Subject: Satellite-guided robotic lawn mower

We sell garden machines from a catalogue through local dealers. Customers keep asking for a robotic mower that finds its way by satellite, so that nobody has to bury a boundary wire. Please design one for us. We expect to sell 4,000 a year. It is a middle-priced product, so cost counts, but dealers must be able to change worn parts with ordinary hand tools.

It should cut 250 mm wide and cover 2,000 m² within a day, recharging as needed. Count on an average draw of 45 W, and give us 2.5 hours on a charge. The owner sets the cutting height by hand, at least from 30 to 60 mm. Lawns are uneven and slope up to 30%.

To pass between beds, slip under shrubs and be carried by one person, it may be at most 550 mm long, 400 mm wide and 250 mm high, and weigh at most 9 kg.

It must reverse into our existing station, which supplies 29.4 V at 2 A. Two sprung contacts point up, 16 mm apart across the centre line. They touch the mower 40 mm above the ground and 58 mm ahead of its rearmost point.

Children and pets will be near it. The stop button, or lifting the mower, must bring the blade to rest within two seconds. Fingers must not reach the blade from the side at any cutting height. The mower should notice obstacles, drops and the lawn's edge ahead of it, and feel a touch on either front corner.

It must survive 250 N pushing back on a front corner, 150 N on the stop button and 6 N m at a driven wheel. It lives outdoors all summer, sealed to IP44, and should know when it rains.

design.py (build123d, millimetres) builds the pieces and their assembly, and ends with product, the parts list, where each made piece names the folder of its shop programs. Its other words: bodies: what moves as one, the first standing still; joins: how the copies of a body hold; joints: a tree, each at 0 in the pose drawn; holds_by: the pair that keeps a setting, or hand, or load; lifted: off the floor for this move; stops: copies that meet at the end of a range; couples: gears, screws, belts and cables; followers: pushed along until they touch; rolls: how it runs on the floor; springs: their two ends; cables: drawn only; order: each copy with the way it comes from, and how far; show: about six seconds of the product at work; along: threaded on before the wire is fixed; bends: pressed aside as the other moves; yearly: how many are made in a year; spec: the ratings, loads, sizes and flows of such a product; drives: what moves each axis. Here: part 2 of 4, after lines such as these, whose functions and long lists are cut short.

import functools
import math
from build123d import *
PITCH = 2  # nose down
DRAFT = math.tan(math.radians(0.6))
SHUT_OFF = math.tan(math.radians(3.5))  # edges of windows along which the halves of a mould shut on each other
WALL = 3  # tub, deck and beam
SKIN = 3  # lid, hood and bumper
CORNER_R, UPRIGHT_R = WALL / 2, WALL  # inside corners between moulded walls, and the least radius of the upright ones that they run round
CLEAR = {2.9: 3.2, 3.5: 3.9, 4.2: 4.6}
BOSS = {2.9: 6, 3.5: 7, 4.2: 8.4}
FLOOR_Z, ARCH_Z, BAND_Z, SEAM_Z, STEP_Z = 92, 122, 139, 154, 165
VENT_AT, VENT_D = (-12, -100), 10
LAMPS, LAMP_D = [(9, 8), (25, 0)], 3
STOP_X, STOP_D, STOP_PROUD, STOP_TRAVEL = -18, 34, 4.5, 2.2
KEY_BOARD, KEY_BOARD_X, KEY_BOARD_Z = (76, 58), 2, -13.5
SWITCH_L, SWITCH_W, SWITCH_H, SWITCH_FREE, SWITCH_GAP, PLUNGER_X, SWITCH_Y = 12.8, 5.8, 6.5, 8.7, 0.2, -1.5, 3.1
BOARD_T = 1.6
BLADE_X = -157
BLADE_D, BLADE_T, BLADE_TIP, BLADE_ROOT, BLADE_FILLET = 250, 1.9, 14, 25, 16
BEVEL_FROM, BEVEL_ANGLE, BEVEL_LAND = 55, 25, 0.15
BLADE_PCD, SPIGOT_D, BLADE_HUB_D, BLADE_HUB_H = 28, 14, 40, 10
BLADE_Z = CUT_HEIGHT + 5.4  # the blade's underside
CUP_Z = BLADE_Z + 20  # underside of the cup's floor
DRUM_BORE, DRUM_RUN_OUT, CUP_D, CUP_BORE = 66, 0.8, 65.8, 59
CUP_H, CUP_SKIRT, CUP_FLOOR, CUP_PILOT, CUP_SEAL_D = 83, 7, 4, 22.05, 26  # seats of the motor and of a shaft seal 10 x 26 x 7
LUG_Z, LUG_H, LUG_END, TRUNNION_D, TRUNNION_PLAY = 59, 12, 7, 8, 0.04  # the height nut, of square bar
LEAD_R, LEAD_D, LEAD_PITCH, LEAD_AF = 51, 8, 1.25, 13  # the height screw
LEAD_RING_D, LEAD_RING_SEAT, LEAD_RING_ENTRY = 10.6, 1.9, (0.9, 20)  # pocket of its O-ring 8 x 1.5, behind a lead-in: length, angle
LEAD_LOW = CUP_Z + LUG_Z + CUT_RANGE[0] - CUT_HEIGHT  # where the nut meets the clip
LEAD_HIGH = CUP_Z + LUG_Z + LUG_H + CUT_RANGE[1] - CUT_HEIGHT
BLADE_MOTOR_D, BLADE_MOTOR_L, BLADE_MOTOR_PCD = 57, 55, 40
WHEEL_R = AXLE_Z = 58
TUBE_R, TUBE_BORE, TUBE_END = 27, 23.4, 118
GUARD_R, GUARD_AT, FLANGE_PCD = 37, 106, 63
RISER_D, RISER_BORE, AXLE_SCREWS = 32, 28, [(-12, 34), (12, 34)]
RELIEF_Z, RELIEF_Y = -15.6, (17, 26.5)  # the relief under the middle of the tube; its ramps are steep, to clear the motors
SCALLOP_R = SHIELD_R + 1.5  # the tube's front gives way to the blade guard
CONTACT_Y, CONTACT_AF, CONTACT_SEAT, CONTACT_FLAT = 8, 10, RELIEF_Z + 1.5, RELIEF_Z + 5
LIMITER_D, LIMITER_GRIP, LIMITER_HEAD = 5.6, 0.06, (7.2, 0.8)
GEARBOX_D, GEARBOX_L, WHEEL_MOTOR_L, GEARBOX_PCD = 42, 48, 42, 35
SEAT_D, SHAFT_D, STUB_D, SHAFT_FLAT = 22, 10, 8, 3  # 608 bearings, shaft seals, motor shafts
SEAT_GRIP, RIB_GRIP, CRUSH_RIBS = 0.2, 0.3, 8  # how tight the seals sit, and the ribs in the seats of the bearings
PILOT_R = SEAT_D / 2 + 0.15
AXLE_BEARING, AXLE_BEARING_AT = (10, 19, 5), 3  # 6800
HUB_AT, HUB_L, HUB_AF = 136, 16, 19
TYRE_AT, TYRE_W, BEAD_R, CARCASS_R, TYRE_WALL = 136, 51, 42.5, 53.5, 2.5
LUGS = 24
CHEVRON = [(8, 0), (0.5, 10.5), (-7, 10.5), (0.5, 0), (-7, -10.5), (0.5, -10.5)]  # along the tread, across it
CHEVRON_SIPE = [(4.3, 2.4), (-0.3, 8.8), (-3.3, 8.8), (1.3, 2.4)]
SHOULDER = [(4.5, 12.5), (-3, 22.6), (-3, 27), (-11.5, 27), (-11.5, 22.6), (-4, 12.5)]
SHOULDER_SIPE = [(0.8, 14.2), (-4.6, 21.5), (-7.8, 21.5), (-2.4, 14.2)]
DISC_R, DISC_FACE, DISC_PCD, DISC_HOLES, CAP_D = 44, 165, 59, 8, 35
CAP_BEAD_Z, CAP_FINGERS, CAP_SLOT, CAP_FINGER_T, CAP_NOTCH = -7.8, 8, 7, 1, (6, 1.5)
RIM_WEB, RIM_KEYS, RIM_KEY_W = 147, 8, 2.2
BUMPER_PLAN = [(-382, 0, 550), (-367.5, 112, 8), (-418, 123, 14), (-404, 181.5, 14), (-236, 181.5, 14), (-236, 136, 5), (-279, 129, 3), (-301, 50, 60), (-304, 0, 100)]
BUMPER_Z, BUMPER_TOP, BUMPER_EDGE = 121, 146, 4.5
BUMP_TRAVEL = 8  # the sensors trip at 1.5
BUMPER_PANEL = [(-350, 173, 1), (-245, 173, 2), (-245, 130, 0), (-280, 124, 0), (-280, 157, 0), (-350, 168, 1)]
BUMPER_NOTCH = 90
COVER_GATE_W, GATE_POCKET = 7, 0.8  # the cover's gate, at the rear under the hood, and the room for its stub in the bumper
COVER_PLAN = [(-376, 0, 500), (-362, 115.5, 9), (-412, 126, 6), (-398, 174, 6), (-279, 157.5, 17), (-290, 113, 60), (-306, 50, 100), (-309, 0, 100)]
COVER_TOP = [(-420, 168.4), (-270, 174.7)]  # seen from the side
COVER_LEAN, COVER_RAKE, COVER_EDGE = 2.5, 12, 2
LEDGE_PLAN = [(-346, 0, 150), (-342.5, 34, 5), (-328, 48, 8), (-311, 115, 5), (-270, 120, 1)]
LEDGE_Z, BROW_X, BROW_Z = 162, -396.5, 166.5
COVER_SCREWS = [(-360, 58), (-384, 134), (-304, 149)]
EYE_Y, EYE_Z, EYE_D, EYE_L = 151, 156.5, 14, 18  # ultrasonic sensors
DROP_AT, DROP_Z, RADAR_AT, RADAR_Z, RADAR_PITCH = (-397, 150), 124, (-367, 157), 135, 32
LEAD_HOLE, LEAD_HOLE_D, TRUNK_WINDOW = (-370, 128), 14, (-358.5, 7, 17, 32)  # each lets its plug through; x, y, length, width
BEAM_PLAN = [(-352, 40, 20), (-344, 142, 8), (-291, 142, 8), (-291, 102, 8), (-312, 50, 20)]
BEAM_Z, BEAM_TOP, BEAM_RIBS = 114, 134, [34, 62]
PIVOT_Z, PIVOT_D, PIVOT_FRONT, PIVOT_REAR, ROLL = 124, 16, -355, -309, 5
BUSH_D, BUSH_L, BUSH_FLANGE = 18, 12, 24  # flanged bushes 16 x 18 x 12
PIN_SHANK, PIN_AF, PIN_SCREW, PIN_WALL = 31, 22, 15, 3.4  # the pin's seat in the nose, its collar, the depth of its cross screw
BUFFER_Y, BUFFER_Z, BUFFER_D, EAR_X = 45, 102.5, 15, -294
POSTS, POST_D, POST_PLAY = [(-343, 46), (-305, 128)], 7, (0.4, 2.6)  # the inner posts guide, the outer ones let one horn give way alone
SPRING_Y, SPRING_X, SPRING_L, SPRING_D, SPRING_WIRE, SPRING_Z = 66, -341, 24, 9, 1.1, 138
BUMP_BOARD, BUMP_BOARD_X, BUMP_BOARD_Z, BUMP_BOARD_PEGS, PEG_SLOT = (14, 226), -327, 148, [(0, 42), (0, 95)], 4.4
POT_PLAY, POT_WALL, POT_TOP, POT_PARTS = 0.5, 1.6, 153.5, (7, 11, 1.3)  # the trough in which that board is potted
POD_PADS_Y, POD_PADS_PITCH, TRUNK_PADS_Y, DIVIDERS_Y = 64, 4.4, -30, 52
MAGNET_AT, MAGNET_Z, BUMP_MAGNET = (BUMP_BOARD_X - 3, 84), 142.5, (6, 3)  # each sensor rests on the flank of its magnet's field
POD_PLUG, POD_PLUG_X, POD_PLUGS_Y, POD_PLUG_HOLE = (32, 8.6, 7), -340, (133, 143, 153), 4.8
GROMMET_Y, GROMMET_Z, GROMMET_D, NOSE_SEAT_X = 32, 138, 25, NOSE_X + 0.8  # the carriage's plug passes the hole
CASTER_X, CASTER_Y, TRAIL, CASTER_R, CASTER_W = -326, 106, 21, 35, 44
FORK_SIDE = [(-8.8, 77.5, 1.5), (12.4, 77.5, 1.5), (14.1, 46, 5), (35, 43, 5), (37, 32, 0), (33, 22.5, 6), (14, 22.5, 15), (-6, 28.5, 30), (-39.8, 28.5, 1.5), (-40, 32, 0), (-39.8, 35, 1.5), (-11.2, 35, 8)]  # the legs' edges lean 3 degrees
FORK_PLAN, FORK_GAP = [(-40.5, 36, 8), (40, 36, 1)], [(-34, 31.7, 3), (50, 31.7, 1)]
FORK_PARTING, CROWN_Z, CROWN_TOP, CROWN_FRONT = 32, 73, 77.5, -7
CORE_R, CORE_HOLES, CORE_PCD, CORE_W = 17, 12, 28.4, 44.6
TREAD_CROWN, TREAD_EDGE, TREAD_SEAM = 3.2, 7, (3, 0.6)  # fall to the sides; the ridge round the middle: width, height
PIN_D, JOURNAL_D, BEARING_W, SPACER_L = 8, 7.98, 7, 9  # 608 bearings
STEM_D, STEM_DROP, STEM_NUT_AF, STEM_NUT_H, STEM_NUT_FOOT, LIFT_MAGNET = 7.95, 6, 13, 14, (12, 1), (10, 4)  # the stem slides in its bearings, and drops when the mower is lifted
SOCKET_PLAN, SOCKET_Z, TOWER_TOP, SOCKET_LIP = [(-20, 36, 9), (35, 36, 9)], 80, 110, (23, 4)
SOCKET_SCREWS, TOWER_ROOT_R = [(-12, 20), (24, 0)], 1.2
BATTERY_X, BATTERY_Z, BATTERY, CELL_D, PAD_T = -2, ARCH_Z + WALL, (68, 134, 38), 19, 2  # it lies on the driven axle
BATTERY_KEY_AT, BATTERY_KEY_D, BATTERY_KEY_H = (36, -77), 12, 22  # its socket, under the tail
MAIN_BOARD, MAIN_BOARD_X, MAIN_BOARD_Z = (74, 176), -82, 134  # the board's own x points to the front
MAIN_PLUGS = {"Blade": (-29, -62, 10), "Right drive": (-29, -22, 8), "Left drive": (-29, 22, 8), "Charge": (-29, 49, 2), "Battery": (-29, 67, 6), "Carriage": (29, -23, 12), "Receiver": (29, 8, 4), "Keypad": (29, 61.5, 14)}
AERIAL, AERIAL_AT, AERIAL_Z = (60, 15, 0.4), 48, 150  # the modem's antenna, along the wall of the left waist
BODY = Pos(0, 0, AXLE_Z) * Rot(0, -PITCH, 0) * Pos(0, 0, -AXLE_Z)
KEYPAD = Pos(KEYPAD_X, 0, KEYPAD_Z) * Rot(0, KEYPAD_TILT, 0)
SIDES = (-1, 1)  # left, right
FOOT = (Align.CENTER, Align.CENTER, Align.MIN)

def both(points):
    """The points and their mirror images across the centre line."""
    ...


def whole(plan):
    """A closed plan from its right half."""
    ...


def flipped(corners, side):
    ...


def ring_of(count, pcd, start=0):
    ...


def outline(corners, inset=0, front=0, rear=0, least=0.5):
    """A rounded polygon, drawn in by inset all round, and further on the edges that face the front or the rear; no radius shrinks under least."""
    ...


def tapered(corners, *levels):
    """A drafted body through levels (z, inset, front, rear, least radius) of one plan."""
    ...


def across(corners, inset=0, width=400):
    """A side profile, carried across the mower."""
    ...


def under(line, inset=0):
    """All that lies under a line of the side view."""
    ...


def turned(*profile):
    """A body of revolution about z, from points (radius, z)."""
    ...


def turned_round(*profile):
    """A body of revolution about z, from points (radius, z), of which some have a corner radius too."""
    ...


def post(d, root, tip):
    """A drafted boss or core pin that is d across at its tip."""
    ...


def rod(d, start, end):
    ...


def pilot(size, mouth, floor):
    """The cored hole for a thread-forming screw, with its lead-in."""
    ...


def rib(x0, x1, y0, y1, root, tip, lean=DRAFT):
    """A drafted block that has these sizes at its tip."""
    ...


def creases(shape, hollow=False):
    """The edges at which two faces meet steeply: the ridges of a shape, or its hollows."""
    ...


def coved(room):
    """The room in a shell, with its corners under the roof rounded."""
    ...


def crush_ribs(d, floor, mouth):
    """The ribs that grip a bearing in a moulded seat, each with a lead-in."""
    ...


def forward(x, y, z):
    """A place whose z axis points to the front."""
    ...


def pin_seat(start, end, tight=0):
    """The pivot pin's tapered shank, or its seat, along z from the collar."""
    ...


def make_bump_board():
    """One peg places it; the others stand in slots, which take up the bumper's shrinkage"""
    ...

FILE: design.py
LUG_FACE, LUG_GROOVE = LEAD_R - CUP_D / 2 - 0.05, LEAD_R - CUP_BORE / 2 + 0.65  # from the screw's axis
LUG_TIP = LUG_GROOVE + 2.4


def make_height_nut():
    """Its trunnion turns in the cup's wall, so that the thread lines up by itself"""
    r = (TRUNNION_D - TRUNNION_PLAY) / 2
    with BuildPart() as nut:
        with BuildSketch(Plane.XY.offset(-LUG_END)):
            Rectangle(LUG_H, LUG_H)
        extrude(amount=LUG_END + LUG_FACE)
        add(turned((0, LUG_FACE), (r, LUG_FACE), (r, LUG_GROOVE), (3, LUG_GROOVE), (3, LUG_GROOVE + 0.8), (r, LUG_GROOVE + 0.8), (r, LUG_TIP - 0.5), (r - 0.5, LUG_TIP), (0, LUG_TIP)))
        with Locations(Rot(0, 90, 0)):
            add(rod(LEAD_D, -LUG_H / 2, LUG_H / 2), mode=Mode.SUBTRACT)
    return nut.part


LEAD_HEAD, LEAD_NECK_D, LEAD_STUB_D, LEAD_STUB = 5, 6.4, 5, 8.4
LEAD_COLLAR_D = LEAD_RING_D - 0.2  # shuts the O-ring into its pocket
LEAD_RAMPS = (2.2, 1)  # lengths of the cones that lead the O-ring on to the thread and out of the clip's groove
LEAD_THREAD = (LEAD_LOW - FLOOR_Z - 0.4, LEAD_HIGH - FLOOR_Z - 4)
LEAD_L = LEAD_HIGH - FLOOR_Z + LEAD_STUB


def make_height_screw():
    r, neck, stub, low, high = LEAD_D / 2, LEAD_NECK_D / 2, LEAD_STUB_D / 2, LEAD_LOW - FLOOR_Z, LEAD_HIGH - FLOOR_Z
    (entry, angle), (first, second), collar = LEAD_RING_ENTRY, LEAD_RAMPS, LEAD_COLLAR_D / 2
    with BuildPart() as screw:
        with BuildSketch():  # takes a 13 mm nut driver
            RegularPolygon(LEAD_AF / 2, 6, major_radius=False)
        extrude(amount=-LEAD_HEAD)
        add(turned((0, 0), (collar, 0), (collar, entry), (r, entry), (r, low - 0.8 - second), (r - second * math.tan(math.radians(angle)), low - 0.8), (3, low - 0.8), (3, low), (r, low),
                   (r, LEAD_THREAD[1] - first), (neck, LEAD_THREAD[1]), (neck, high), (stub, high), (stub, LEAD_L - 0.5), (stub - 0.5, LEAD_L), (0, LEAD_L)))
    return screw.part


BLADE_SET_Z = 5.5


def make_blade_hub():
    r, bore, spigot = BLADE_HUB_D / 2, STUB_D / 2, SPIGOT_D / 2
    with BuildPart() as hub:
        add(turned((bore, -BLADE_T + 0.1), (spigot - 0.4, -BLADE_T + 0.1), (spigot, -BLADE_T + 0.5), (spigot, 0), (r - 0.5, 0), (r, 0.5), (r, BLADE_HUB_H - 0.5), (r - 0.5, BLADE_HUB_H), (bore + 0.4, BLADE_HUB_H), (bore, BLADE_HUB_H - 0.4)))
        with Locations(*ring_of(4, BLADE_PCD, 45)):
            add(rod(5, 0, BLADE_HUB_H), mode=Mode.SUBTRACT)
        with Locations(Location((0, 0, BLADE_SET_Z), (0, 90, 0))):
            add(rod(5, 0, r), mode=Mode.SUBTRACT)
    return hub.part


BLADE_REACH = math.sqrt(BLADE_D**2 - BLADE_TIP**2) / 2


def blade_face():
    arm = [(BLADE_REACH, -BLADE_TIP / 2, 0), (BLADE_REACH, BLADE_TIP / 2, 0), (BLADE_ROOT, BLADE_ROOT, BLADE_FILLET)]
    with BuildSketch() as star:
        add(Face(outline([(*tuple(Vector(x, y).rotate(Axis.Z, turn))[:2], r) for turn in range(0, 360, 90) for x, y, r in arm])))
        Circle(SPIGOT_D / 2 + 0.1, mode=Mode.SUBTRACT)
        with Locations(*ring_of(4, BLADE_PCD, 45)):
            Circle(5.5 / 2, mode=Mode.SUBTRACT)
    return star.sketch


def blade_edges():
    """The eight cutting edges, each with the steel on its left."""
    slope = (BLADE_ROOT - BLADE_TIP / 2) / (BLADE_REACH - BLADE_ROOT)
    inner, outer = [Vector(x, BLADE_TIP / 2 + (BLADE_REACH - x) * slope) for x in (BEVEL_FROM, BLADE_REACH + 3)]
    pair = [(outer, inner), (Vector(inner.X, -inner.Y), Vector(outer.X, -outer.Y))]
    return [[p.rotate(Axis.Z, turn) for p in edge] for turn in range(0, 360, 90) for edge in pair]


def make_blade():
    land, run = BEVEL_LAND, 4.5
    with BuildPart() as blade:
        extrude(blade_face(), BLADE_T, dir=(0, 0, 1))
        for start, end in blade_edges():  # ground both ways, since the blade reverses
            way = (end - start).normalized()
            with BuildSketch(Plane(start, x_dir=Vector(-way.Y, way.X), z_dir=way)):
                rise = math.tan(math.radians(BEVEL_ANGLE))
                Polygon((-0.2, land - 0.2 * rise), (run, land + run * rise), (-0.2, land + run * rise), align=None)
            extrude(amount=(end - start).length, mode=Mode.SUBTRACT)
    return blade.part


# ---- Rear axle ----


def tube_dents(wall):
    """The relief under the tube and the scallop in its front, or the two with a wall of this thickness on them."""
    (flat, mouth), z = RELIEF_Y, RELIEF_Z + wall
    half = [(0, z + 0.06 * wall), (flat + 0.45 * wall, z), (mouth + 0.45 * wall + 2, wall - TUBE_R - 2.4), (mouth + 0.45 * wall + 2, -TUBE_R - 4)]
    relief = Solid.extrude(Face(Wire.make_polygon([(-TUBE_R, y, z) for y, z in [(-y, z) for y, z in half[:0:-1]] + half[not wall:]])), (2 * TUBE_R, 0, 0))
    r = SCALLOP_R + wall
    return [relief, Pos(BLADE_X, 0) * turned((0, -30), (r + 30 * DRAFT, -30), (r, 0), (r + 30 * DRAFT, 30), (0, 30))]


def tube_bore(side):
    """The room in one end of the motor housing."""
    end = TUBE_BORE + TUBE_END * DRAFT * 0.9
    room = outward(side) * turned((0, 0), (TUBE_BORE, 0), (end, TUBE_END - 2.6), (26, TUBE_END - 2.6), (26, TUBE_END - 0.4), (26.4, TUBE_END), (0, TUBE_END)) - tube_dents(WALL + 0.2)
    return room.fillet(CORNER_R, [e for e in creases(room) if RELIEF_Y[0] < abs(e.center().Y) < GUARD_AT])


def outward(side):
    """Turns z to point out along the axle."""
    return Rot(-90 * side, 0, 0)


def make_motor_housing():
    top = FLOOR_Z - AXLE_Z
    with BuildPart() as housing:
        with Locations(*[outward(side) for side in SIDES]):
            add(turned_round((0, 0), (TUBE_R, 0), (TUBE_R, GUARD_AT - 2, CORNER_R), (TUBE_R + 2, GUARD_AT - 0.2, CORNER_R), (GUARD_R, GUARD_AT), (GUARD_R, GUARD_AT + 2.6), (28.4, GUARD_AT + 2.6, CORNER_R), (28.3, TUBE_END), (0, TUBE_END)))
            with Locations(*ring_of(4, FLANGE_PCD, 45)):
                add(post(BOSS[3.5] + 0.6, GUARD_AT + 1, TUBE_END))
                add(pilot(3.5, TUBE_END, TUBE_END - 10.6), mode=Mode.SUBTRACT)
        r = RISER_D / 2  # the riser takes the leads up into the tub
        add(turned((0, 10), (r + 2.4, 10), (r + 2.2, top - 1.55), (r, top - 1.55), (r - 0.06, top + 4), (r - 0.6, top + 4.6), (0, top + 4.6)))
        fillet([e for e in creases(housing.part, hollow=True) if abs(e.center().Y) < RISER_D and e.center().Z < top - 2], CORNER_R)
        add(post(RISER_BORE - 0.6, top + 5, 12), mode=Mode.SUBTRACT)
        with Locations(*both(AXLE_SCREWS)):
            add(post(BOSS[4.2], 15, top))
            add(pilot(4.2, top, top - 10.6), mode=Mode.SUBTRACT)
        add(tube_dents(0) + [tube_bore(side) for side in SIDES], mode=Mode.SUBTRACT)
        add(rib(-5, 5, -CONTACT_Y - 6, CONTACT_Y + 6, CONTACT_FLAT - 2, CONTACT_FLAT))  # flat for the contacts' nuts
        with Locations(*both([(0, CONTACT_Y)])):  # a hexagon pocket holds each contact while its nut is tightened
            add(tapered(hexagon(CONTACT_AF + 0.2), (RELIEF_Z - 1, -0.1), (CONTACT_SEAT, 0)), mode=Mode.SUBTRACT)
            add(turned((0, CONTACT_SEAT), (4, CONTACT_SEAT), (4, CONTACT_SEAT + 1.15), (2.1, CONTACT_SEAT + 1.15), (2.1, CONTACT_FLAT), (0, CONTACT_FLAT)), mode=Mode.SUBTRACT)
    return housing.part


CONTACT_L, CONTACT_THREAD, CONTACT_HEAD = 10, 7.8, (8, 3.5)  # across the face, height


def make_charging_contact():
    face, high = CONTACT_HEAD[0] / 2, CONTACT_HEAD[1]
    with BuildPart() as stud:
        with BuildSketch():
            RegularPolygon(CONTACT_AF / 2, 6, major_radius=False)
        extrude(amount=-high)
        add(turned((0, -high), (face, -high), (face + 2, 1.5 - high), (face + 2, 0), (0, 0)), mode=Mode.INTERSECT)
        add(turned((0, 0), (2, 0), (2, CONTACT_L - 0.5), (1.5, CONTACT_L), (0, CONTACT_L)))
    return stud.part


FLANGE_NOSE = HUB_AT - TUBE_END - 1.5
SPIGOT_ROOT_R = 0.8  # as much as the O-ring leaves room for


def make_motor_flange():
    seat, small, nose = SEAT_D / 2, AXLE_BEARING[1] / 2, FLANGE_NOSE
    step = AXLE_BEARING_AT + AXLE_BEARING[2]
    with BuildPart() as flange:
        add(turned_round((PILOT_R, 0), (GEARBOX_D / 2 + 0.3, 0), (GEARBOX_D / 2 + 0.4, -7), (23.6, -7), (24.2, -6.2), (24.3, 0, SPIGOT_ROOT_R), (GUARD_R - 0.6, 0), (GUARD_R - 0.5, WALL), (seat + 2.7, WALL, CORNER_R),
                         (seat + 2.5, nose), (seat + 0.5, nose), (seat, nose - 0.5), (seat, nose - 7), (small - 1.2, nose - 7), (small - 1.2, step), (small, step), (small, AXLE_BEARING_AT), (small + 0.5, 2), (PILOT_R, 2)))
        add(crush_ribs(AXLE_BEARING[1], step, AXLE_BEARING_AT - 0.5))
        with Locations(*ring_of(4, GEARBOX_PCD)):  # flat seats for the heads of the limiters
            add(post(LIMITER_HEAD[0] + 0.2, WALL + CORNER_R, WALL), mode=Mode.SUBTRACT)
        for d, pcd, start in ((LIMITER_D - LIMITER_GRIP, GEARBOX_PCD, 0), (CLEAR[3.5], FLANGE_PCD, 45)):
            with Locations(*ring_of(4, pcd, start)):
                add(rod(d, 0, WALL), mode=Mode.SUBTRACT)
    return flange.part


def hexagon(flats):
    return [(x, y, 0) for x, y in ring_of(6, flats * 2 / math.sqrt(3))]


def hub_bore():
    """A D-bore that takes the flat of the motor's shaft."""
    with BuildSketch() as bore:
        Circle(STUB_D / 2 + 0.025)
        with Locations((0, SHAFT_FLAT + 0.03)):
            Rectangle(STUB_D, STUB_D, align=(Align.CENTER, Align.MIN), mode=Mode.SUBTRACT)
    return bore.sketch


def make_wheel_hub():
    with BuildPart() as hub:
        extrude(Face(outline(hexagon(HUB_AF))), HUB_L - 0.8, dir=(0, 0, 1))
        add(tapered(hexagon(HUB_AF), (HUB_L - 0.8, 0.25), (HUB_L, 1.05)))  # lead-in for the wheel
        extrude(hub_bore(), HUB_L, dir=(0, 0, 1), mode=Mode.SUBTRACT)
    return hub.part


def make_wheel_rim():
    half, web, r = TYRE_W / 2, RIM_WEB - TYRE_AT, BEAD_R
    with BuildPart() as rim:
        add(turned((r - 2.4, -half - 2.4), (r + 3, -half - 2.4), (r + 3, -half), (r, -half), (r - 0.8, half), (r - 2.8, half), (r - 3.1, web + SKIN), (22, web + SKIN), (22, web), (r - 3.1, web)))
        with PolarLocations(0, RIM_KEYS):  # keys that drive the tyre
            add(rib(r - 1.5, r + 1.2, -RIM_KEY_W / 2 + 0.5, RIM_KEY_W / 2 - 0.5, -half, half - 0.3))
        with Locations(*ring_of(DISC_HOLES, DISC_PCD)):
            add(rod(CLEAR[3.5], web, web + SKIN), mode=Mode.SUBTRACT)
    return rim.part


def make_wheel_disc():
    back, web, cap = TYRE_AT + TYRE_W / 2 - DISC_FACE, HUB_AT + HUB_L - DISC_FACE, CAP_D / 2
    with BuildPart() as disc:
        with BuildSketch(Plane.XZ) as section:
            Polygon((2.25, web), (cap + 2.2, web), (cap + 2.4, -2.8), (37, -2.8), (37.1, back - 4), (38.7, back - 4), (39.2, back - 3.4), (39.3, back), (DISC_R, back), (DISC_R - 0.1, 0), (cap + 0.5, 0), (cap + 0.08, -0.5),
                    (cap, CAP_BEAD_Z + 0.85), (cap + 0.5, CAP_BEAD_Z + 0.45), (cap + 0.47, CAP_BEAD_Z - 0.4), (cap, CAP_BEAD_Z - 1.6), (cap - 0.07, web + WALL), (2.25, web + WALL), align=None)  # the cap's bead snaps into the groove, and can be prised out
            fillet([v for v in section.vertices() if v.X > DISC_R - 1 and v.Y > -0.1], 1.5)
        revolve(axis=Axis.Z)
        socket = hexagon(HUB_AF + 0.2)
        add(tapered(socket, (web, -3.1), (web - 13, -2.9)))
        add(tapered(socket, (web, 0), (web - 12.2, -0.13), (web - 13, -0.8)), mode=Mode.SUBTRACT)
        with Locations(*ring_of(DISC_HOLES, DISC_PCD)):
            add(post(BOSS[3.5], -1, RIM_WEB + SKIN - DISC_FACE))
            add(pilot(3.5, RIM_WEB + SKIN - DISC_FACE, 0), mode=Mode.SUBTRACT)
    return disc.part


def cap_slots():
    """The gaps between the cap's springy fingers, and the notch over one of them that takes a screwdriver."""
    (wide, deep), r = CAP_NOTCH, CAP_D / 2
    slots = [Rot(0, 0, 360 * (k + 0.5) / CAP_FINGERS) * rib(r - 3, r + 2, -CAP_SLOT / 2, CAP_SLOT / 2, -12, -1.5, SHUT_OFF) for k in range(CAP_FINGERS)]
    return slots + [Rot(0, 0, 180 / CAP_FINGERS) * rib(r - 0.1 - deep, r + 2, -wide / 2, wide / 2, -2, 0.5, SHUT_OFF)]


def make_hub_cap():
    r, top = CAP_D / 2 - 0.1, 0.5
    foot = HUB_AT + HUB_L + WALL - DISC_FACE
    with BuildPart() as cap:
        add(turned((0, top), (r - 0.8, top), (r - 0.08, top - 0.8), (r, CAP_BEAD_Z + 0.85), (r + 0.5, CAP_BEAD_Z + 0.45), (r + 0.5, CAP_BEAD_Z), (r, CAP_BEAD_Z - 1.4), (r - 0.1, foot + 0.5), (r - 0.5, foot), (r - CAP_FINGER_T, foot), (r - CAP_FINGER_T - 0.1, top - 2), (0, top - 2)))
        add(cap_slots(), mode=Mode.SUBTRACT)
        with Locations((r, 0, foot)):  # one finger has a flat in place of the bead: the stub of the gate stands there, clear of the disc
            Box(2, CAP_D, -foot, align=(Align.MIN, Align.CENTER, Align.MIN), mode=Mode.SUBTRACT)
    return cap.part


def tyre_section(inset):
    """The carcass in section, as seen from its outside or its inside."""
    half = TYRE_W / 2
    with BuildSketch(Plane.XZ) as section:
        add(Face(outline([(BEAD_R - 5, -half, 0), (CARCASS_R, -half, 7), (CARCASS_R, half, 7), (BEAD_R - 5, half, 0)], inset)))
    return section.sketch


def make_tyre():
    half = TYRE_W / 2 + 0.4
    tread = Solid.revolve(Plane.XZ * Face(outline([(45.8, -half, 0), (WHEEL_R - 1.6, -half, 3), (WHEEL_R, -12, 40), (WHEEL_R, 12, 40), (WHEEL_R - 1.6, half, 3), (45.8, half, 0)])), 60, Axis.Z).rotate(Axis.Z, -30)
    block = lambda corners, r: Solid.extrude(Face(Wire.make_polygon([(r, t, z) for t, z in corners])), (20, 0, 0))
    with BuildPart() as pitch:  # one chevron and its two shoulder lugs
        add(block(CHEVRON, CARCASS_R - 1.5))
        for side in SIDES:
            with Locations(Rot(0, 0, -90 / LUGS)):
                add(block(flipped([(t + 3.5, z) for t, z in SHOULDER], side), BEAD_R))
        add(tread, mode=Mode.INTERSECT)
        for side in SIDES:
            add(block(flipped(CHEVRON_SIPE, side), WHEEL_R - 1), mode=Mode.SUBTRACT)
            with Locations(Rot(0, 0, -90 / LUGS)):
                add(block(flipped([(t + 3.5, z) for t, z in SHOULDER_SIPE], side), WHEEL_R - 1.9), mode=Mode.SUBTRACT)
        revolve(tyre_section(TYRE_WALL - 1).face(), Axis.Z, mode=Mode.SUBTRACT)
    with BuildPart() as tyre:
        revolve(tyre_section(0).face(), Axis.Z)
        revolve(tyre_section(TYRE_WALL).face(), Axis.Z, mode=Mode.SUBTRACT)
        Cylinder(0.96 * BEAD_R, TYRE_W + 2, mode=Mode.SUBTRACT)  # stretched onto the rim
        with PolarLocations(BEAD_R, RIM_KEYS):
            Box(4, RIM_KEY_W + 0.2, TYRE_W + 2, mode=Mode.SUBTRACT)
        add([lug.rotate(Axis.Z, 3 + 360 * k / LUGS, transform=True) for k in range(LUGS) for lug in pitch.solids()])
    return tyre.part


# ---- Front carriage ----

PLATE_Z = BUMPER_TOP - SKIN  # the bumper rides on the beam's posts here


def caster_seats(level=BEAM_Z):
    """Where the two swivel axes pass through this level of the body."""
    x = CASTER_X / math.cos(math.radians(PITCH)) + (level - AXLE_Z) * math.tan(math.radians(PITCH))
    return [(x, side * CASTER_Y) for side in SIDES]


SOCKET_TOP = AXLE_Z + (BEAM_Z - AXLE_Z) / math.cos(math.radians(PITCH)) + CASTER_X * math.tan(math.radians(PITCH))


def bush_seat(way):
    """The seat of the front (1) or rear (-1) bush and its half of the bore between them, along z from the bush's flange."""
    r, middle = BUSH_D / 2 - SEAT_GRIP / 4, (PIVOT_FRONT - PIVOT_REAR) / 2
    seat = turned((0, 0), (r + 0.5, 0), (r, -0.5), (r, 0.5 - BUSH_L), (r - 0.3, 0.5 - BUSH_L), (r - 0.45, middle), (0, middle))
    return forward(PIVOT_FRONT, 0, PIVOT_Z) * seat if way > 0 else forward(PIVOT_REAR, 0, PIVOT_Z) * Rot(180, 0, 0) * seat


def beam_form(inset, bottom=BEAM_Z):
    return tapered(whole(BEAM_PLAN), (bottom, inset), (BEAM_TOP - inset, inset + 0.3))


def make_beam():
    under_top, front, rear = BEAM_TOP - WALL, BEAM_PLAN[0][0], BEAM_PLAN[-1][0]
    ribs = [rib(front, rear + 8, side * y - 1, side * y + 1, under_top + 1, BEAM_Z + 2) for y in BEAM_RIBS for side in SIDES]
    cells = beam_form(WALL, BEAM_Z - 1) - ribs - rib(front, rear, -BUSH_FLANGE / 2, BUSH_FLANGE / 2, under_top + 1, PIVOT_Z)
    with BuildPart() as beam:
        add(beam_form(0))
        add(cells.fillet(CORNER_R, [e for e in creases(cells) if e.center().Z > BEAM_Z + 3]), mode=Mode.SUBTRACT)
        for side in SIDES:
            add(rib(rear - 1, EAR_X, side * BUFFER_Y - 10, side * BUFFER_Y + 12, BEAM_Z, BEAM_Z + 3.5) - beam_form(1, BEAM_Z - 1))  # meets the polyurethane stop
            with Locations((0, side * SPRING_Y)):  # trough of a bumper spring
                add(rib(SPRING_X - 1, SPRING_X + SPRING_L + 2.5, -SPRING_D / 2 - 2.3, SPRING_D / 2 + 2.3, BEAM_TOP - 1, PLATE_Z - 1))
                add(rib(SPRING_X - 5, SPRING_X + SPRING_L, -SPRING_D / 2 - 0.3, SPRING_D / 2 + 0.3, PLATE_Z, SPRING_Z - SPRING_D / 2), mode=Mode.SUBTRACT)
        for x, y in caster_seats():  # webs tie the front bosses to the wall
            dx, dy = SOCKET_SCREWS[0]
            add([rib(front, x + dx, y + side * dy - 1.5, y + side * dy + 1.5, under_top + 1, BEAM_Z + 1) & beam_form(1) for side in SIDES])
        with Locations(*caster_seats()), Locations(*both(SOCKET_SCREWS)):
            add(post(BOSS[3.5] + 0.4, under_top + 1, BEAM_Z))
            add(pilot(3.5, BEAM_Z, under_top), mode=Mode.SUBTRACT)
        with Locations(*both(POSTS)):  # the bumper slides on these shoulders
            add(post(POST_D + 4.2, BEAM_TOP - 1, PLATE_Z))
            add(post(POST_D - 0.1, PLATE_Z, BUMPER_TOP + 0.3))
            add(pilot(3.5, BUMPER_TOP + 0.3, under_top), mode=Mode.SUBTRACT)
        with Locations(*both([MAGNET_AT])):
            d, high = BUMP_MAGNET
            add(post(d + 2.6, BEAM_TOP - 1, MAGNET_Z))
            add(rod(d + 0.1, MAGNET_Z - high, MAGNET_Z), mode=Mode.SUBTRACT)
            add(post(d - 2.4, MAGNET_Z - high, BEAM_TOP), mode=Mode.SUBTRACT)
        fillet([e for e in creases(beam.part, hollow=True) if abs(e.center().Z - BEAM_TOP) < 0.1 and e.is_closed and e.radius > BUMP_MAGNET[0] / 2], CORNER_R)  # roots of the posts
        with Locations(*caster_seats(BEAM_TOP)):  # the stem nuts come up through here
            add(rod(STEM_NUT_AF + 5, under_top, BEAM_TOP), mode=Mode.SUBTRACT)
        with Locations(forward(0, 0, PIVOT_Z)):
            add(rod(BUSH_FLANGE, -PIVOT_REAR, -PIVOT_FRONT))
        add([bush_seat(way) for way in SIDES], mode=Mode.SUBTRACT)
    return beam.part


PIN_COLLAR = NOSE_SEAT_X - (PIVOT_REAR + 1.1)  # from the nose to the rear bush
PIN_GROOVE, PIN_GROOVE_D, PIN_GROOVE_W = PIN_COLLAR + PIVOT_REAR - PIVOT_FRONT + 3.4, 12, 1.35  # DIN 6799 clip
PIN_JOURNAL, PIN_END = PIVOT_D - 0.2, PIN_GROOVE + 4  # the bushes close when they are pressed in, and the anodising builds up


def make_pivot_pin():
    r, root, (_, (tip, _)) = PIN_JOURNAL / 2, PIN_GROOVE_D / 2, pin_seat(0, 1 - PIN_SHANK)
    with BuildPart() as pin:
        add(turned((0, -PIN_SHANK), (tip - 0.6, -PIN_SHANK), *pin_seat(1 - PIN_SHANK, 0), (r, 0),
                   (r, PIN_GROOVE), (root, PIN_GROOVE), (root, PIN_GROOVE + PIN_GROOVE_W), (r, PIN_GROOVE + PIN_GROOVE_W), (r, PIN_END - 0.8), (r - 0.8, PIN_END), (0, PIN_END)))
        with BuildSketch():  # the collar's flats line the cross hole up
            RegularPolygon(PIN_AF / 2, 6, major_radius=False)
        extrude(amount=PIN_COLLAR)
        with Locations(Location((0, 0, -PIN_SCREW), (0, 90, 0))):
            add(rod(5, -PIVOT_D, PIVOT_D), mode=Mode.SUBTRACT)
    return pin.part


def bumper_form(inset, bottom=BUMPER_Z):
    with BuildPart() as form:
        add(tapered(whole(BUMPER_PLAN), (bottom, inset), (BUMPER_TOP - inset, inset + 0.3)))
        fillet(form.faces().sort_by(Axis.Z)[-1].edges(), BUMPER_EDGE - inset)
    return form.part


def pot_form(inset, bottom, top):
    """The room in the bump board's trough, or that room drawn in by inset."""
    half_l, half_w = (size / 2 + POT_PLAY for size in BUMP_BOARD)
    lean = (top - bottom) * DRAFT * (1 if inset < 0 else -1)
    return tapered(whole([(BUMP_BOARD_X - half_l, half_w, 3), (BUMP_BOARD_X + half_l, half_w, 3)]), (bottom, inset), (top, inset + lean))


def board_pegs():
    peg = turned((0, BUMPER_TOP - 1), (2.55, BUMPER_TOP - 1), (2.5, BUMP_BOARD_Z), (1.55, BUMP_BOARD_Z), (1.5, BUMP_BOARD_Z + 2), (1.1, BUMP_BOARD_Z + 2.5), (0, BUMP_BOARD_Z + 2.5))
    return [Pos(BUMP_BOARD_X + x, y) * peg for x, y in both(BUMP_BOARD_PEGS)]


def pod_plugs():
    return [(POD_PLUG_X, side * y) for side in SIDES for y in POD_PLUGS_Y]


def bumper_notch():
    """The way out at the rear, for the pivot and the harness."""
    return rib(-315, -290, -BUMPER_NOTCH / 2, BUMPER_NOTCH / 2, BUMPER_Z - 1, PLATE_Z, SHUT_OFF)

def make_bumper():
    with BuildPart() as bumper:
        add(bumper_form(0))
        add(bumper_form(SKIN, BUMPER_Z - 1), mode=Mode.SUBTRACT)
        for side in SIDES:
            add(tapered(flipped(BUMPER_PANEL, side), (BUMPER_TOP - 0.7, 0.1), (BUMPER_TOP + 1, -0.1)), mode=Mode.SUBTRACT)
            add(rib(SPRING_X - 3, SPRING_X, side * SPRING_Y - 3.6, side * SPRING_Y + 3.6, PLATE_Z + 1, SPRING_Z - 3.5))  # tab on the spring
        add(bumper_notch(), mode=Mode.SUBTRACT)
        add(rib(COVER_PLAN[-1][0] - SKIN - 1, BUMPER_PLAN[-1][0], -COVER_GATE_W / 2 - 1, COVER_GATE_W / 2 + 1, BUMPER_TOP + 1, BUMPER_TOP - GATE_POCKET), mode=Mode.SUBTRACT)
        with Locations(*both([DROP_AT])):
            add(post(EYE_D + 4, PLATE_Z + 1, DROP_Z))  # sleeve of a drop sensor, slit for its lead
            add(post(EYE_D + 0.05, DROP_Z, PLATE_Z), mode=Mode.SUBTRACT)
            add(rib(0, EYE_D, -1.5, 1.5, DROP_Z, PLATE_Z), mode=Mode.SUBTRACT)
        with Locations(*both([(RADAR_AT[0], RADAR_AT[1] + way * RADAR_PITCH / 2) for way in SIDES])):
            add(post(BOSS[2.9], PLATE_Z + 1, RADAR_Z))
            add(pilot(2.9, RADAR_Z, PLATE_Z), mode=Mode.SUBTRACT)
        add(pot_form(-POT_WALL, BUMPER_TOP - 1, POT_TOP))  # the sensors read their magnets through its closed floor
        add(pot_form(0, BUMPER_TOP, POT_TOP), mode=Mode.SUBTRACT)
        add(board_pegs())
        with BuildSketch(Plane.XY.offset(PLATE_Z)):
            for (x, y), play in zip(POSTS, POST_PLAY):
                with Locations(*both([(x - BUMP_TRAVEL / 2, y)])):
                    SlotOverall(BUMP_TRAVEL + POST_D + 0.1, POST_D + play)
            with Locations(TRUNK_WINDOW[:2]):  # the carriage lead dips through here
                RectangleRounded(*TRUNK_WINDOW[2:], 4)
            with Locations(*both([LEAD_HOLE])):
                Circle(LEAD_HOLE_D / 2)
            with Locations(*pod_plugs()):
                Circle(POD_PLUG_HOLE / 2)
            with Locations(*both(COVER_SCREWS)):
                Circle(CLEAR[3.5] / 2)
        extrude(amount=SKIN, mode=Mode.SUBTRACT)
    return bumper.part


def under_brow(inset, bottom):
    """The sensors look out from under a brow."""
    return rib(-430, BROW_X + inset, -200, 200, BUMPER_TOP + 30 if inset else BROW_Z, bottom - 1)


def cover_form(inset, bottom=BUMPER_TOP):
    high = BUMPER_TOP + 30
    with BuildPart() as form:
        add(tapered(whole(COVER_PLAN), (bottom, inset, 0, 0.1 * inset), (high, inset + COVER_LEAN, 0, COVER_RAKE + 0.1 * inset)))
        add(under(COVER_TOP, inset), mode=Mode.INTERSECT)
        if not inset:
            fillet(form.faces().sort_by(Axis.Z)[-1].edges(), COVER_EDGE)
        add(tapered(whole(LEDGE_PLAN), (LEDGE_Z - inset, -inset), (high, -inset - 3.5)), mode=Mode.SUBTRACT)
        add(under_brow(inset, bottom), mode=Mode.SUBTRACT)
        if inset == SKIN:
            fillet([e for e in creases(form.part) if e.center().Z > BUMPER_TOP], CORNER_R)
        elif not inset:
            fillet(creases(form.part, hollow=True), CORNER_R)
    return form.part


def make_sensor_cover():
    with BuildPart() as cover:
        add(cover_form(0))
        add(cover_form(SKIN, BUMPER_TOP - 1), mode=Mode.SUBTRACT)
        roof = under(COVER_TOP, 1)
        bosses = {at: (Pos(at) * post(BOSS[3.5], BUMPER_TOP + 35, BUMPER_TOP)) & roof for at in both(COVER_SCREWS)}
        add(list(bosses.values()))
        add([Pos(at) * pilot(3.5, BUMPER_TOP, boss.bounding_box().max.Z - 2) for at, boss in bosses.items()], mode=Mode.SUBTRACT)
        with Locations(*[forward(BROW_X, side * EYE_Y, EYE_Z) for side in SIDES]):
            add(rod(EYE_D + 0.1, -SKIN - 1, 1), mode=Mode.SUBTRACT)
    return cover.part


def socket_form(inset, bottom=SOCKET_Z + 0.5):
    with BuildPart() as form:
        add(tapered(whole(SOCKET_PLAN), (bottom, inset), (TOWER_TOP, inset + 0.5)))
        with Locations(Location((0, 0, SOCKET_TOP - inset), (0, -PITCH, 0))):
            Box(150, 150, 30, align=FOOT, mode=Mode.SUBTRACT)
    return form.part


def make_caster_socket():
    seat, low, high = SEAT_D / 2, SOCKET_Z + BEARING_W, TOWER_TOP - BEARING_W
    with BuildPart() as socket:
        add(socket_form(0))
        lip, tall = SOCKET_LIP
        add(turned((0, SOCKET_Z + 0.5), (lip, SOCKET_Z + 0.5), (lip - 0.1, SOCKET_Z + tall), (lip - 3, SOCKET_Z + tall + 2), (0, SOCKET_Z + tall + 2)))  # the nose at its foot
        add(coved(socket_form(WALL, SOCKET_Z)), mode=Mode.SUBTRACT)
        add(turned((0, SOCKET_Z), (seat + 2.6, SOCKET_Z), (seat + 2.85, SOCKET_TOP - 1.5), (seat + 2.6, TOWER_TOP), (0, TOWER_TOP)))
        fillet([e for e in creases(socket.part, hollow=True) if e.center().Z > SOCKET_TOP - 2 * WALL], TOWER_ROOT_R)
        add(turned((0, SOCKET_Z), (seat + 0.5, SOCKET_Z), (seat, SOCKET_Z + 0.5), (seat, low), (seat - 1.2, low), (seat - 1.4, high), (seat, high), (seat, TOWER_TOP - 0.5), (seat + 0.5, TOWER_TOP), (0, TOWER_TOP)), mode=Mode.SUBTRACT)
        add(crush_ribs(SEAT_D, low, SOCKET_Z) + crush_ribs(SEAT_D, high, TOWER_TOP))
        with Locations(*both(SOCKET_SCREWS)):
            add(rod(CLEAR[3.5] + 0.2, SOCKET_TOP - 5, SOCKET_TOP + 2), mode=Mode.SUBTRACT)
    return socket.part


def fork_gap():
    """The room between the fork's legs."""
    return tapered(whole(FORK_GAP), (20, 0), (CROWN_Z, 0.55))


def make_caster_fork():
    with BuildPart() as fork:
        add(across(FORK_SIDE))
        add(tapered(whole(FORK_PLAN), (20, 0.15), (FORK_PARTING, 0), (CROWN_TOP + 1, 0.5)), mode=Mode.INTERSECT)
        add(fork_gap(), mode=Mode.SUBTRACT)
        add(rib(-20, CROWN_FRONT, -30, 30, CROWN_TOP, CROWN_Z - 1), mode=Mode.SUBTRACT)  # lets a driver reach the socket's screws
        add(post(12, CROWN_TOP, SOCKET_Z))  # bears on the lower bearing's inner ring
        add(rod(STEM_D - 0.02, CROWN_Z, SOCKET_Z), mode=Mode.SUBTRACT)  # grips the knurl of the stem
        with Locations(Location((TRAIL, 0, CASTER_R), (90, 0, 0))):
            add(rod(PIN_D + 0.2, -40, 40), mode=Mode.SUBTRACT)
    return fork.part


STEM_JOURNAL, STEM_THREAD, STEM_HEAD = TOWER_TOP + STEM_DROP - CROWN_Z, 9, (14, 2)


def make_caster_stem():
    r, end, head, high = STEM_D / 2, STEM_JOURNAL + STEM_THREAD, STEM_HEAD[0] / 2, STEM_HEAD[1]
    with BuildPart() as stem:
        add(turned((0, -high), (head - 0.5, -high), (head, 0.5 - high), (head, 0), (r, 0), (r, STEM_JOURNAL - 0.3), (r - 0.3, STEM_JOURNAL), (2.68, STEM_JOURNAL), (2.68, STEM_JOURNAL + 0.7), (3, STEM_JOURNAL + 1), (3, end - 0.6), (2.4, end), (0, end)))
    return stem.part


def make_stem_nut():
    """It carries the magnet of the lift sensor, and lands on the upper bearing's inner ring when the caster drops"""
    (d, deep), (seat, foot) = LIFT_MAGNET, STEM_NUT_FOOT
    with BuildPart() as nut:
        with BuildSketch(Plane.XY.offset(foot)):
            RegularPolygon(STEM_NUT_AF / 2, 6, major_radius=False)
        extrude(amount=STEM_NUT_H - foot)
        add(rod(seat, 0, foot))
        add([rod(6, 0, STEM_NUT_H), rod(d + 0.1, STEM_NUT_H - deep, STEM_NUT_H)], mode=Mode.SUBTRACT)
    return nut.part


AXLE_GRIP, AXLE_TIP, AXLE_HEAD = 2 * FORK_PLAN[0][1] + 0.1, 2.6, (11, 1.2)


def make_caster_axle():
    r, end, head, high = JOURNAL_D / 2, AXLE_GRIP + AXLE_TIP, AXLE_HEAD[0] / 2, AXLE_HEAD[1]
    with BuildPart() as axle:
        add(turned((0, -high), (head - 0.5, -high), (head, 0.5 - high), (head, 0), (r, 0), (r, AXLE_GRIP), (3.5, AXLE_GRIP), (3.5, AXLE_GRIP + 1), (r, AXLE_GRIP + 1), (r, end - 0.5), (r - 0.5, end), (0, end)))
    return axle.part


def make_dust_cap():
    r = PIN_D / 2 + 0.1
    with BuildPart() as cap:
        add(turned((r, 0), (6, 0), (6.1, 0.7), (SEAT_D / 2 + 0.6, 0.7), (SEAT_D / 2 + 0.4, 2), (6.2, 2.8), (6, SPACER_L), (r + 0.1, SPACER_L)))  # bears on the inner ring only
    return cap.part


def core_outside():
    """The caster core's rim, with the rib that keys the tread."""
    half = CORE_W / 2
    return turned((0, -half), (CORE_R, -half), (CORE_R + 0.2, -1.2), (CORE_R + 3, -1.2), (CORE_R + 3, 1.2), (CORE_R + 0.2, 1.2), (CORE_R, half), (0, half))


def make_caster_core():
    half, seat = CORE_W / 2, SEAT_D / 2
    with BuildPart() as core:
        add(core_outside())
        for side in SIDES:
            add(turned((0, 0), (seat - 1.3, 0), (seat - 1.1, side * (half - BEARING_W)), (seat, side * (half - BEARING_W)), (seat, side * (half - 0.5)), (seat + 0.5, side * half), (0, side * half)), mode=Mode.SUBTRACT)
            add(crush_ribs(SEAT_D, side * (half - BEARING_W), side * half))
            with PolarLocations(CORE_PCD / 2, CORE_HOLES):
                add(tapered(whole([(-1.05, 2.4, 0.8), (1.05, 2.4, 0.8)]), (side * 1.2, 0), (side * half, -0.22)), mode=Mode.SUBTRACT)
    return core.part


def make_caster_tread():
    half, (wide, high) = CASTER_W / 2, TREAD_SEAM
    crown, shoulder = CASTER_R - high, CASTER_R - high - TREAD_CROWN
    with BuildPart() as tread:
        with BuildSketch(Plane.XZ) as section:  # crowned, so that it swivels on one spot
            with BuildLine():
                Polyline((shoulder, 0.5 - half), (CORE_R - 1, -half), (CORE_R - 1, half), (shoulder, half - 0.5))
                ThreePointArc((shoulder, half - 0.5), (crown, 0), (shoulder, 0.5 - half))
            make_face()
            fillet(section.vertices().group_by(Axis.X)[-1], TREAD_EDGE)
            Polygon((crown - 1, -wide), (CASTER_R, -wide / 4), (CASTER_R, wide / 4), (crown - 1, wide), align=None)
        revolve(axis=Axis.Z)
        add(core_outside(), mode=Mode.SUBTRACT)
    return tread.part


# ---- Bought parts ----

PAN_HEAD = {2.9: (5.5, 2.4), 3.5: (6.6, 2.9), 4.2: (8, 3.5)}
BONDED_SEAL = (4.5, 5.6, 7, 1)  # M4: bore of the lip, bore, outside and thickness of the ring
SEAL_WASHER_D, SEAL_WASHER_T, SEAL_FACING = 9.5, 0.6, (1, 0.8)  # sealing washers; their rubber free and squeezed
WASHER = {5: (5.3, 10, 1), "shim 16": (16.1, 22, 1), "large 4": (4.3, 12, 1), "wave 4": (4.3, 9, 0.5)}
CLIP = {6: (12, 0.7), 7: (14, 0.9), 12: (23, 1.3)}
BLADE_SHOULDER = CUP_Z + CUP_FLOOR - (BLADE_Z + BLADE_T + BLADE_HUB_H)
ANTENNA_D, ANTENNA_H, ANTENNA_STUD = 46, 14, 12
RADAR = (20, 24, 8)
PLUG_W, PLUG_H = 7.4, 17.6  # Micro-Fit 3.0, mated
KEY_PLUG = (4.5, 26, 8)  # JST PH


def ring(bore, outside, height):
    with BuildPart() as part:
        Cylinder(outside / 2, height, align=FOOT)
        Cylinder(bore / 2, height, align=FOOT, mode=Mode.SUBTRACT)
    return part.part


def keyed_screw(profile, key, depth):
    """A screw of this profile, with a hexagon socket in its top."""
    with BuildPart() as screw:
        add(turned(*profile))
        with BuildSketch(Plane.XY.offset(profile[-1][1])):
            RegularPolygon(key / 2, 6, major_radius=False)
        extrude(amount=-depth, mode=Mode.SUBTRACT)
    return screw.part


def shank(d, length):
    return [(0, -length), (0.38 * d, -length), (d / 2, 0.12 * d - length), (d / 2, 0)]


def make_cap_screw(d, length):
    head = 1.5 * d + 1
    return keyed_screw([*shank(d, length), (head / 2, 0), (head / 2, 0.9 * d), (head / 2 - 0.1 * d, d), (0, d)], d - 1, 0.55 * d)


def make_button_screw(d, length):
    return keyed_screw([*shank(d, length), (0.95 * d, 0), (0.95 * d, 0.08 * d), (0.86 * d, 0.22 * d), (0.39 * d, 0.55 * d), (0, 0.55 * d)], 0.6 * d, 0.3 * d)


def make_set_screw(d, length):
    return keyed_screw([*shank(d, length), (0, 0)], d / 2, d / 2)


@functools.cache
def make_tapping_screw(d, length):
    head, height = PAN_HEAD[d]
    with BuildPart() as screw:
        add(turned((0, -length), (0.1 * d, -length), (d / 2, 0.8 * d - length), (d / 2, 0), (head / 2, 0), (head / 2, 0.55 * height), (0.33 * head, height), (0, height)))
        with BuildSketch(Plane.XY.offset(height)):
            Rectangle(0.55 * head, 0.13 * head)
            Rectangle(0.13 * head, 0.55 * head)
        extrude(amount=-0.6 * height, mode=Mode.SUBTRACT)
    return screw.part


def make_nut(d, flats, height, collar=0):
    with BuildPart() as nut:
        with BuildSketch():
            RegularPolygon(flats / 2, 6, major_radius=False)
        extrude(amount=height)
        if collar:  # holds the nylon ring
            add(turned((0, height), (0.47 * flats, height), (0.4 * flats, collar), (0, collar)))
        Hole(d / 2)
    return nut.part


def make_washer(size):
    return ring(*WASHER[size])


def make_sealing_washer(d):
    return ring(d + 0.2, SEAL_WASHER_D, SEAL_WASHER_T)


def make_seal_facing(d):
    """The rubber under a sealing washer: it grips the screw, and covers the hole wherever the screw stands in it."""
    return ring(d, SEAL_WASHER_D - 0.5, SEAL_FACING[0])


def make_seal_ring():
    return ring(*BONDED_SEAL[1:])


def make_seal_lip():
    r, web, t, proud = BONDED_SEAL[0] / 2, BONDED_SEAL[1] / 2 - 0.01, BONDED_SEAL[3], 0.15
    with BuildPart() as lip:
        add(turned((r, 0.3 * t), (r + 0.15, -proud), (r + 0.3, -proud), (web, 0), (web, t), (r + 0.3, t + proud), (r + 0.15, t + proud), (r, 0.7 * t)))
    return lip.part


def make_limiter():
    r, head, top = LIMITER_D / 2, LIMITER_HEAD[0] / 2, WALL + LIMITER_HEAD[1]
    with BuildPart() as limiter:
        add(turned((2.1, 0), (r - 0.2, 0), (r, 0.4), (r, WALL), (head, WALL), (head, top), (2.1, top)))
    return limiter.part


def make_clip(groove):
    outside, thickness = CLIP[groove]
    with BuildPart() as clip:
        with BuildSketch():
            Circle(outside / 2)
            Circle(groove / 2, mode=Mode.SUBTRACT)
            Rectangle(outside, 0.82 * groove, align=(Align.MIN, Align.CENTER), mode=Mode.SUBTRACT)
        extrude(amount=thickness)
    return clip.part


def make_o_ring(bore, cord):
    with BuildPart() as seal:
        Torus((bore + cord) / 2, cord / 2)
    return seal.part


def make_inner_ring(bore, outside, width):
    return ring(bore, bore + 0.32 * (outside - bore), width)


def make_outer_ring(bore, outside, width):
    return ring(bore + 0.33 * (outside - bore), outside, width)


def make_shaft_seal(outside):
    r, seat = SHAFT_D / 2, (outside + SEAT_GRIP) / 2
    with BuildPart() as seal:
        add(turned((r, 0), (seat, 0), (seat, 6.5), (seat - 0.5, 7), (seat - 1.6, 7), (seat - 1.6, 1.8), (r + 2, 1.8), (r + 2, 6), (r + 0.8, 6), (r, 5), (r + 0.8, 2.5), (r, 0.8)))
    return seal.part


def make_bush():
    r = PIVOT_D / 2 + 0.02
    with BuildPart() as bush:
        add(turned((r, 1 - BUSH_L), (BUSH_D / 2, 1 - BUSH_L), (BUSH_D / 2, 0), (BUSH_FLANGE / 2, 0), (BUSH_FLANGE / 2, 1), (r, 1)))
    return bush.part


def make_spacer():
    return ring(PIN_D + 0.2, 12, TOWER_TOP - SOCKET_Z - 2 * BEARING_W)


def make_magnet(d, height):
    with BuildPart() as magnet:
        Cylinder(d / 2, height, align=FOOT)
    return magnet.part


def make_potting():
    with BuildPart() as resin:
        add(pot_form(0, BUMPER_TOP, POT_TOP - 0.5))
        add([*board_pegs(), Pos(BUMP_BOARD_X, 0, BUMP_BOARD_Z + BOARD_T) * OVER * make_bump_board()], mode=Mode.SUBTRACT)
        with Locations(*both([(BUMP_BOARD_X, y, BUMP_BOARD_Z - POT_PARTS[2]) for y in (DIVIDERS_Y, MAGNET_AT[1], CASTER_Y)])):  # one block for each group of parts
            Box(*POT_PARTS, align=FOOT, mode=Mode.SUBTRACT)
    return resin.part


def make_pod_plug():
    """A sealed plug in its socket, on a clip that is pushed into the bumper."""
    r = POD_PLUG_HOLE / 2
    with BuildPart() as plug:
        Box(*POD_PLUG, align=FOOT)
        add(turned((r - 0.8, 0), (r - 0.05, 0), (r - 0.05, -SKIN), (r + 0.4, -SKIN), (r - 0.5, -SKIN - 2.5), (r - 0.8, -SKIN - 2.5)))
        with Locations(OVER):  # slit into four fingers
            Box(3 * r, 1.2, 2 * SKIN, align=FOOT, mode=Mode.SUBTRACT)
            Box(1.2, 3 * r, 2 * SKIN, align=FOOT, mode=Mode.SUBTRACT)
    return plug.part


def make_aerial():
    with BuildPart() as aerial:
        Box(*AERIAL, align=FOOT)
    return aerial.part


def make_spring(outside, wire, length):
    return ring(outside - 2 * wire, outside, length)


def make_grommet():
    r = GROMMET_D / 2
    with BuildPart() as grommet:
        add(turned((2.5, 2), (r + 1, 2), (r + 2, 1), (r + 2, 0), (r, 0), (r, -WALL), (r + 0.8, -WALL), (r + 0.8, -WALL - 0.5), (r - 0.5, -WALL - 3), (r - 2.5, -WALL - 3), (r - 2.5, 0), (4.5, 0), (4, -WALL - 3), (2.5, -WALL - 3)))
    return grommet.part


def make_roll_stop():
    with BuildPart() as stop:
        add(turned(*shank(4, 10), (BUFFER_D / 2, 0), (BUFFER_D / 2, 14), (BUFFER_D / 2 - 1, 15), (0, 15)))
    return stop.part


def make_vent():
    r = VENT_D / 2
    with BuildPart() as vent:
        add(turned((0, -3), (6, -3), (7, -2), (7, 0), (r, 0), (r, WALL), (r + 0.4, WALL), (r - 0.5, WALL + 2.5), (r - 1, WALL + 2.5), (r - 1, -1), (0, -1)))
        with PolarLocations(0, 3):  # slit into six fingers
            Box(2 * VENT_D, 1.2, 2 * WALL, align=FOOT, mode=Mode.SUBTRACT)
    return vent.part


def make_key_socket():
    """It is glued in from inside, so that its flange takes the pull on the key"""
    r, bore, high = BATTERY_KEY_D / 2, BATTERY_KEY_D / 2 - 2, BATTERY_KEY_H
    with BuildPart() as socket:
        add(turned((bore, -1), (r, -1), (r, WALL), (r + 1.2, WALL), (r + 1.2, WALL + 1.5), (r, WALL + 1.5), (r, high), (0, high), (0, high - 6), (bore, high - 6), (bore, 9), (bore + 0.4, 9), (bore + 0.4, 7), (bore, 7)))
    return socket.part


def make_battery_key():
    r = BATTERY_KEY_D / 2 - 2.05
    with BuildPart() as key:
        add(turned((0, -3), (r + 3, -3), (r + 3, -1), (r, -1), (r, 7), (r + 0.35, 7), (r, 8.5), (r, 15), (0, 15)))  # its bead snaps into the socket
        with Locations((0, 0, -15)):
            Box(12, 3, 13, align=FOOT)
    return key.part


def make_solder_tag():
    with BuildPart() as tag:
        with BuildSketch():
            Circle(3.5)
            Rectangle(5.5, 3.5, align=(Align.MIN, Align.CENTER))
            Circle(4.3 / 2, mode=Mode.SUBTRACT)
        extrude(amount=0.3)
        with Locations(Location((5.5, 0, 0), (0, -45, 0))):
            Box(8.5, 3.5, 0.3, align=(Align.MIN, Align.CENTER, Align.MIN))
    return tag.part


def motor_case(profile, pcd, start):
    """A motor's case behind its face, with the pilot and four M4 holes."""
    with BuildPart() as case:
        add(turned((0, -8), (SHAFT_D / 2 + 0.05, -8), (SHAFT_D / 2 + 0.05, 1.9), (SEAT_D / 2, 1.9), (SEAT_D / 2, 0), *profile))
        with Locations(*ring_of(4, pcd, start)):
            add(rod(4, -9, 0), mode=Mode.SUBTRACT)
    return case.part


def make_wheel_motor():
    r, end = GEARBOX_D / 2, -GEARBOX_L - WHEEL_MOTOR_L
    return motor_case([(r, 0), (r, -GEARBOX_L), (r - 0.3, -GEARBOX_L), (r - 0.3, end + 1), (r - 1.3, end), (0, end)], GEARBOX_PCD, 0)


def make_blade_motor():
    r = BLADE_MOTOR_D / 2
    return motor_case([(r - 1, 0), (r, -1), (r, 2 - BLADE_MOTOR_L), (r - 2, -BLADE_MOTOR_L), (0, -BLADE_MOTOR_L)], BLADE_MOTOR_PCD, 45)


def make_motor_shaft(shoulder, stub):
    """A shaft with a seat for a seal, a stub with a flat toward +y, and a tapped end."""
    r, end = STUB_D / 2 - 0.01, shoulder + stub - 0.5
    with BuildPart() as shaft:
        add(turned((0, -7.9), (SHAFT_D / 2, -7.9), (SHAFT_D / 2, shoulder - 0.7), (SHAFT_D / 2 - 0.3, shoulder), (r, shoulder), (r, end - 0.4), (r - 0.4, end), (2, end), (2, end - 11), (0, end - 11)))
        with Locations((0, SHAFT_FLAT, shoulder)):
            Box(STUB_D, r, stub, align=(Align.CENTER, Align.MIN, Align.MIN), mode=Mode.SUBTRACT)
    return shaft.part


def make_battery():
    length, width, height = BATTERY
    with BuildPart() as pack:
        with BuildSketch(Plane.YZ):
            RectangleRounded(width, height, CELL_D / 2, align=(Align.CENTER, Align.MIN))
        extrude(amount=length / 2, both=True)
    return pack.part


def make_antenna():
    r = ANTENNA_D / 2
    with BuildPart() as antenna:
        add(turned((0, -ANTENNA_STUD), (5.4, -ANTENNA_STUD), (6, 0.6 - ANTENNA_STUD), (6, 0), (r, 0), (r, ANTENNA_H - 5), (r - 5, ANTENNA_H), (0, ANTENNA_H)))
    return antenna.part


def make_module(size, pitch):
    """A potted module with two ears for its screws."""
    with BuildPart() as module:
        with BuildSketch():
            RectangleRounded(size[0], size[1], 2)
        extrude(amount=size[2])
        with BuildSketch():
            SlotCenterToCenter(pitch, 8, rotation=90)
            with Locations(*both([(0, pitch / 2)])):
                Circle(CLEAR[2.9] / 2, mode=Mode.SUBTRACT)
        extrude(amount=2)
    return module.part


def make_ultrasonic_sensor():
    r = EYE_D / 2
    with BuildPart() as sensor:
        add(turned((0, 0.6), (r - 1.6, 0.6), (r - 1.2, 1), (r + 0.6, 1), (r + 1, 0.6), (r + 1, 0), (r, 0), (r, -EYE_L), (0, -EYE_L)))  # its flange stops it in its hole
    return sensor.part


def make_switch_case():
    with BuildPart() as case:
        Box(SWITCH_L, SWITCH_W, SWITCH_H, align=FOOT)
        with Locations((PLUNGER_X, 0)):
            add(rod(1.7, SWITCH_H - 3.6, SWITCH_H), mode=Mode.SUBTRACT)
    return case.part


def make_switch_plunger():
    with BuildPart() as plunger:
        with Locations((PLUNGER_X, 0)):
            add(turned((0, SWITCH_H - 1.2), (0.8, SWITCH_H - 1.2), (0.8, SWITCH_FREE - 0.3), (0.5, SWITCH_FREE), (0, SWITCH_FREE)))
    return plunger.part


def make_light_pipe():
    with BuildPart() as pipe:
        add(turned((0, -11), (LAMP_D / 2, -11), (LAMP_D / 2, 0), (1.9, 0), (1.2, 0.5), (0, 0.7)))
    return pipe.part


def make_plug(size, latch=True):
    """A keyed header with its plug in place."""
    with BuildPart() as plug:
        Box(*size, align=FOOT)
        if latch:
            with Locations((size[0] / 2, 0, size[2] * 0.4)):
                Box(2.4, 3.4, size[2] * 0.55, align=(Align.MIN, Align.CENTER, Align.MIN))
    return plug.part


def main_plug(name):
    return make_plug((PLUG_W, 1.5 * MAIN_PLUGS[name][2] + 3.7, PLUG_H))


# ---- Places ----

UP, DOWN, FRONT, REAR, LEFT, RIGHT = (0, 0, 1), (0, 0, -1), (-1, 0, 0), (1, 0, 0), (0, -1, 0), (0, 1, 0)
OVER = Rot(180, 0, 0)  # head down
KEYS_AT = BODY * KEYPAD
STOP = KEYS_AT * Pos(STOP_X, 0, 0)
KEY_PCB = KEYS_AT * Pos(KEY_BOARD_X, 0, KEY_BOARD_Z - BOARD_T)
SWITCHES = [STOP * Rot(0, 0, turn) * Pos(0, SWITCH_Y, KEY_BOARD_Z) for turn in (0, 180)]
MAIN_PCB = BODY * Pos(MAIN_BOARD_X, 0, MAIN_BOARD_Z) * Rot(0, 0, 180)
BUMP_PCB = BODY * Pos(BUMP_BOARD_X, 0, BUMP_BOARD_Z + BOARD_T) * OVER
AXLE = BODY * Pos(0, 0, AXLE_Z)
ENDS = [AXLE * outward(side) for side in SIDES]
CONTACTS = [AXLE * Pos(0, side * CONTACT_Y, 0) for side in SIDES]
CUTTER = BODY * Pos(BLADE_X, 0, 0)
BLADE_MOTOR = CUTTER * Pos(0, 0, CUP_Z + CUP_FLOOR) * OVER * Rot(0, 0, -90)
LEAD = CUTTER * Pos(-LEAD_R, 0, 0)
LUG = LEAD * Pos(0, 0, CUP_Z + LUG_Z + LUG_H / 2) * Rot(0, 90, 0)
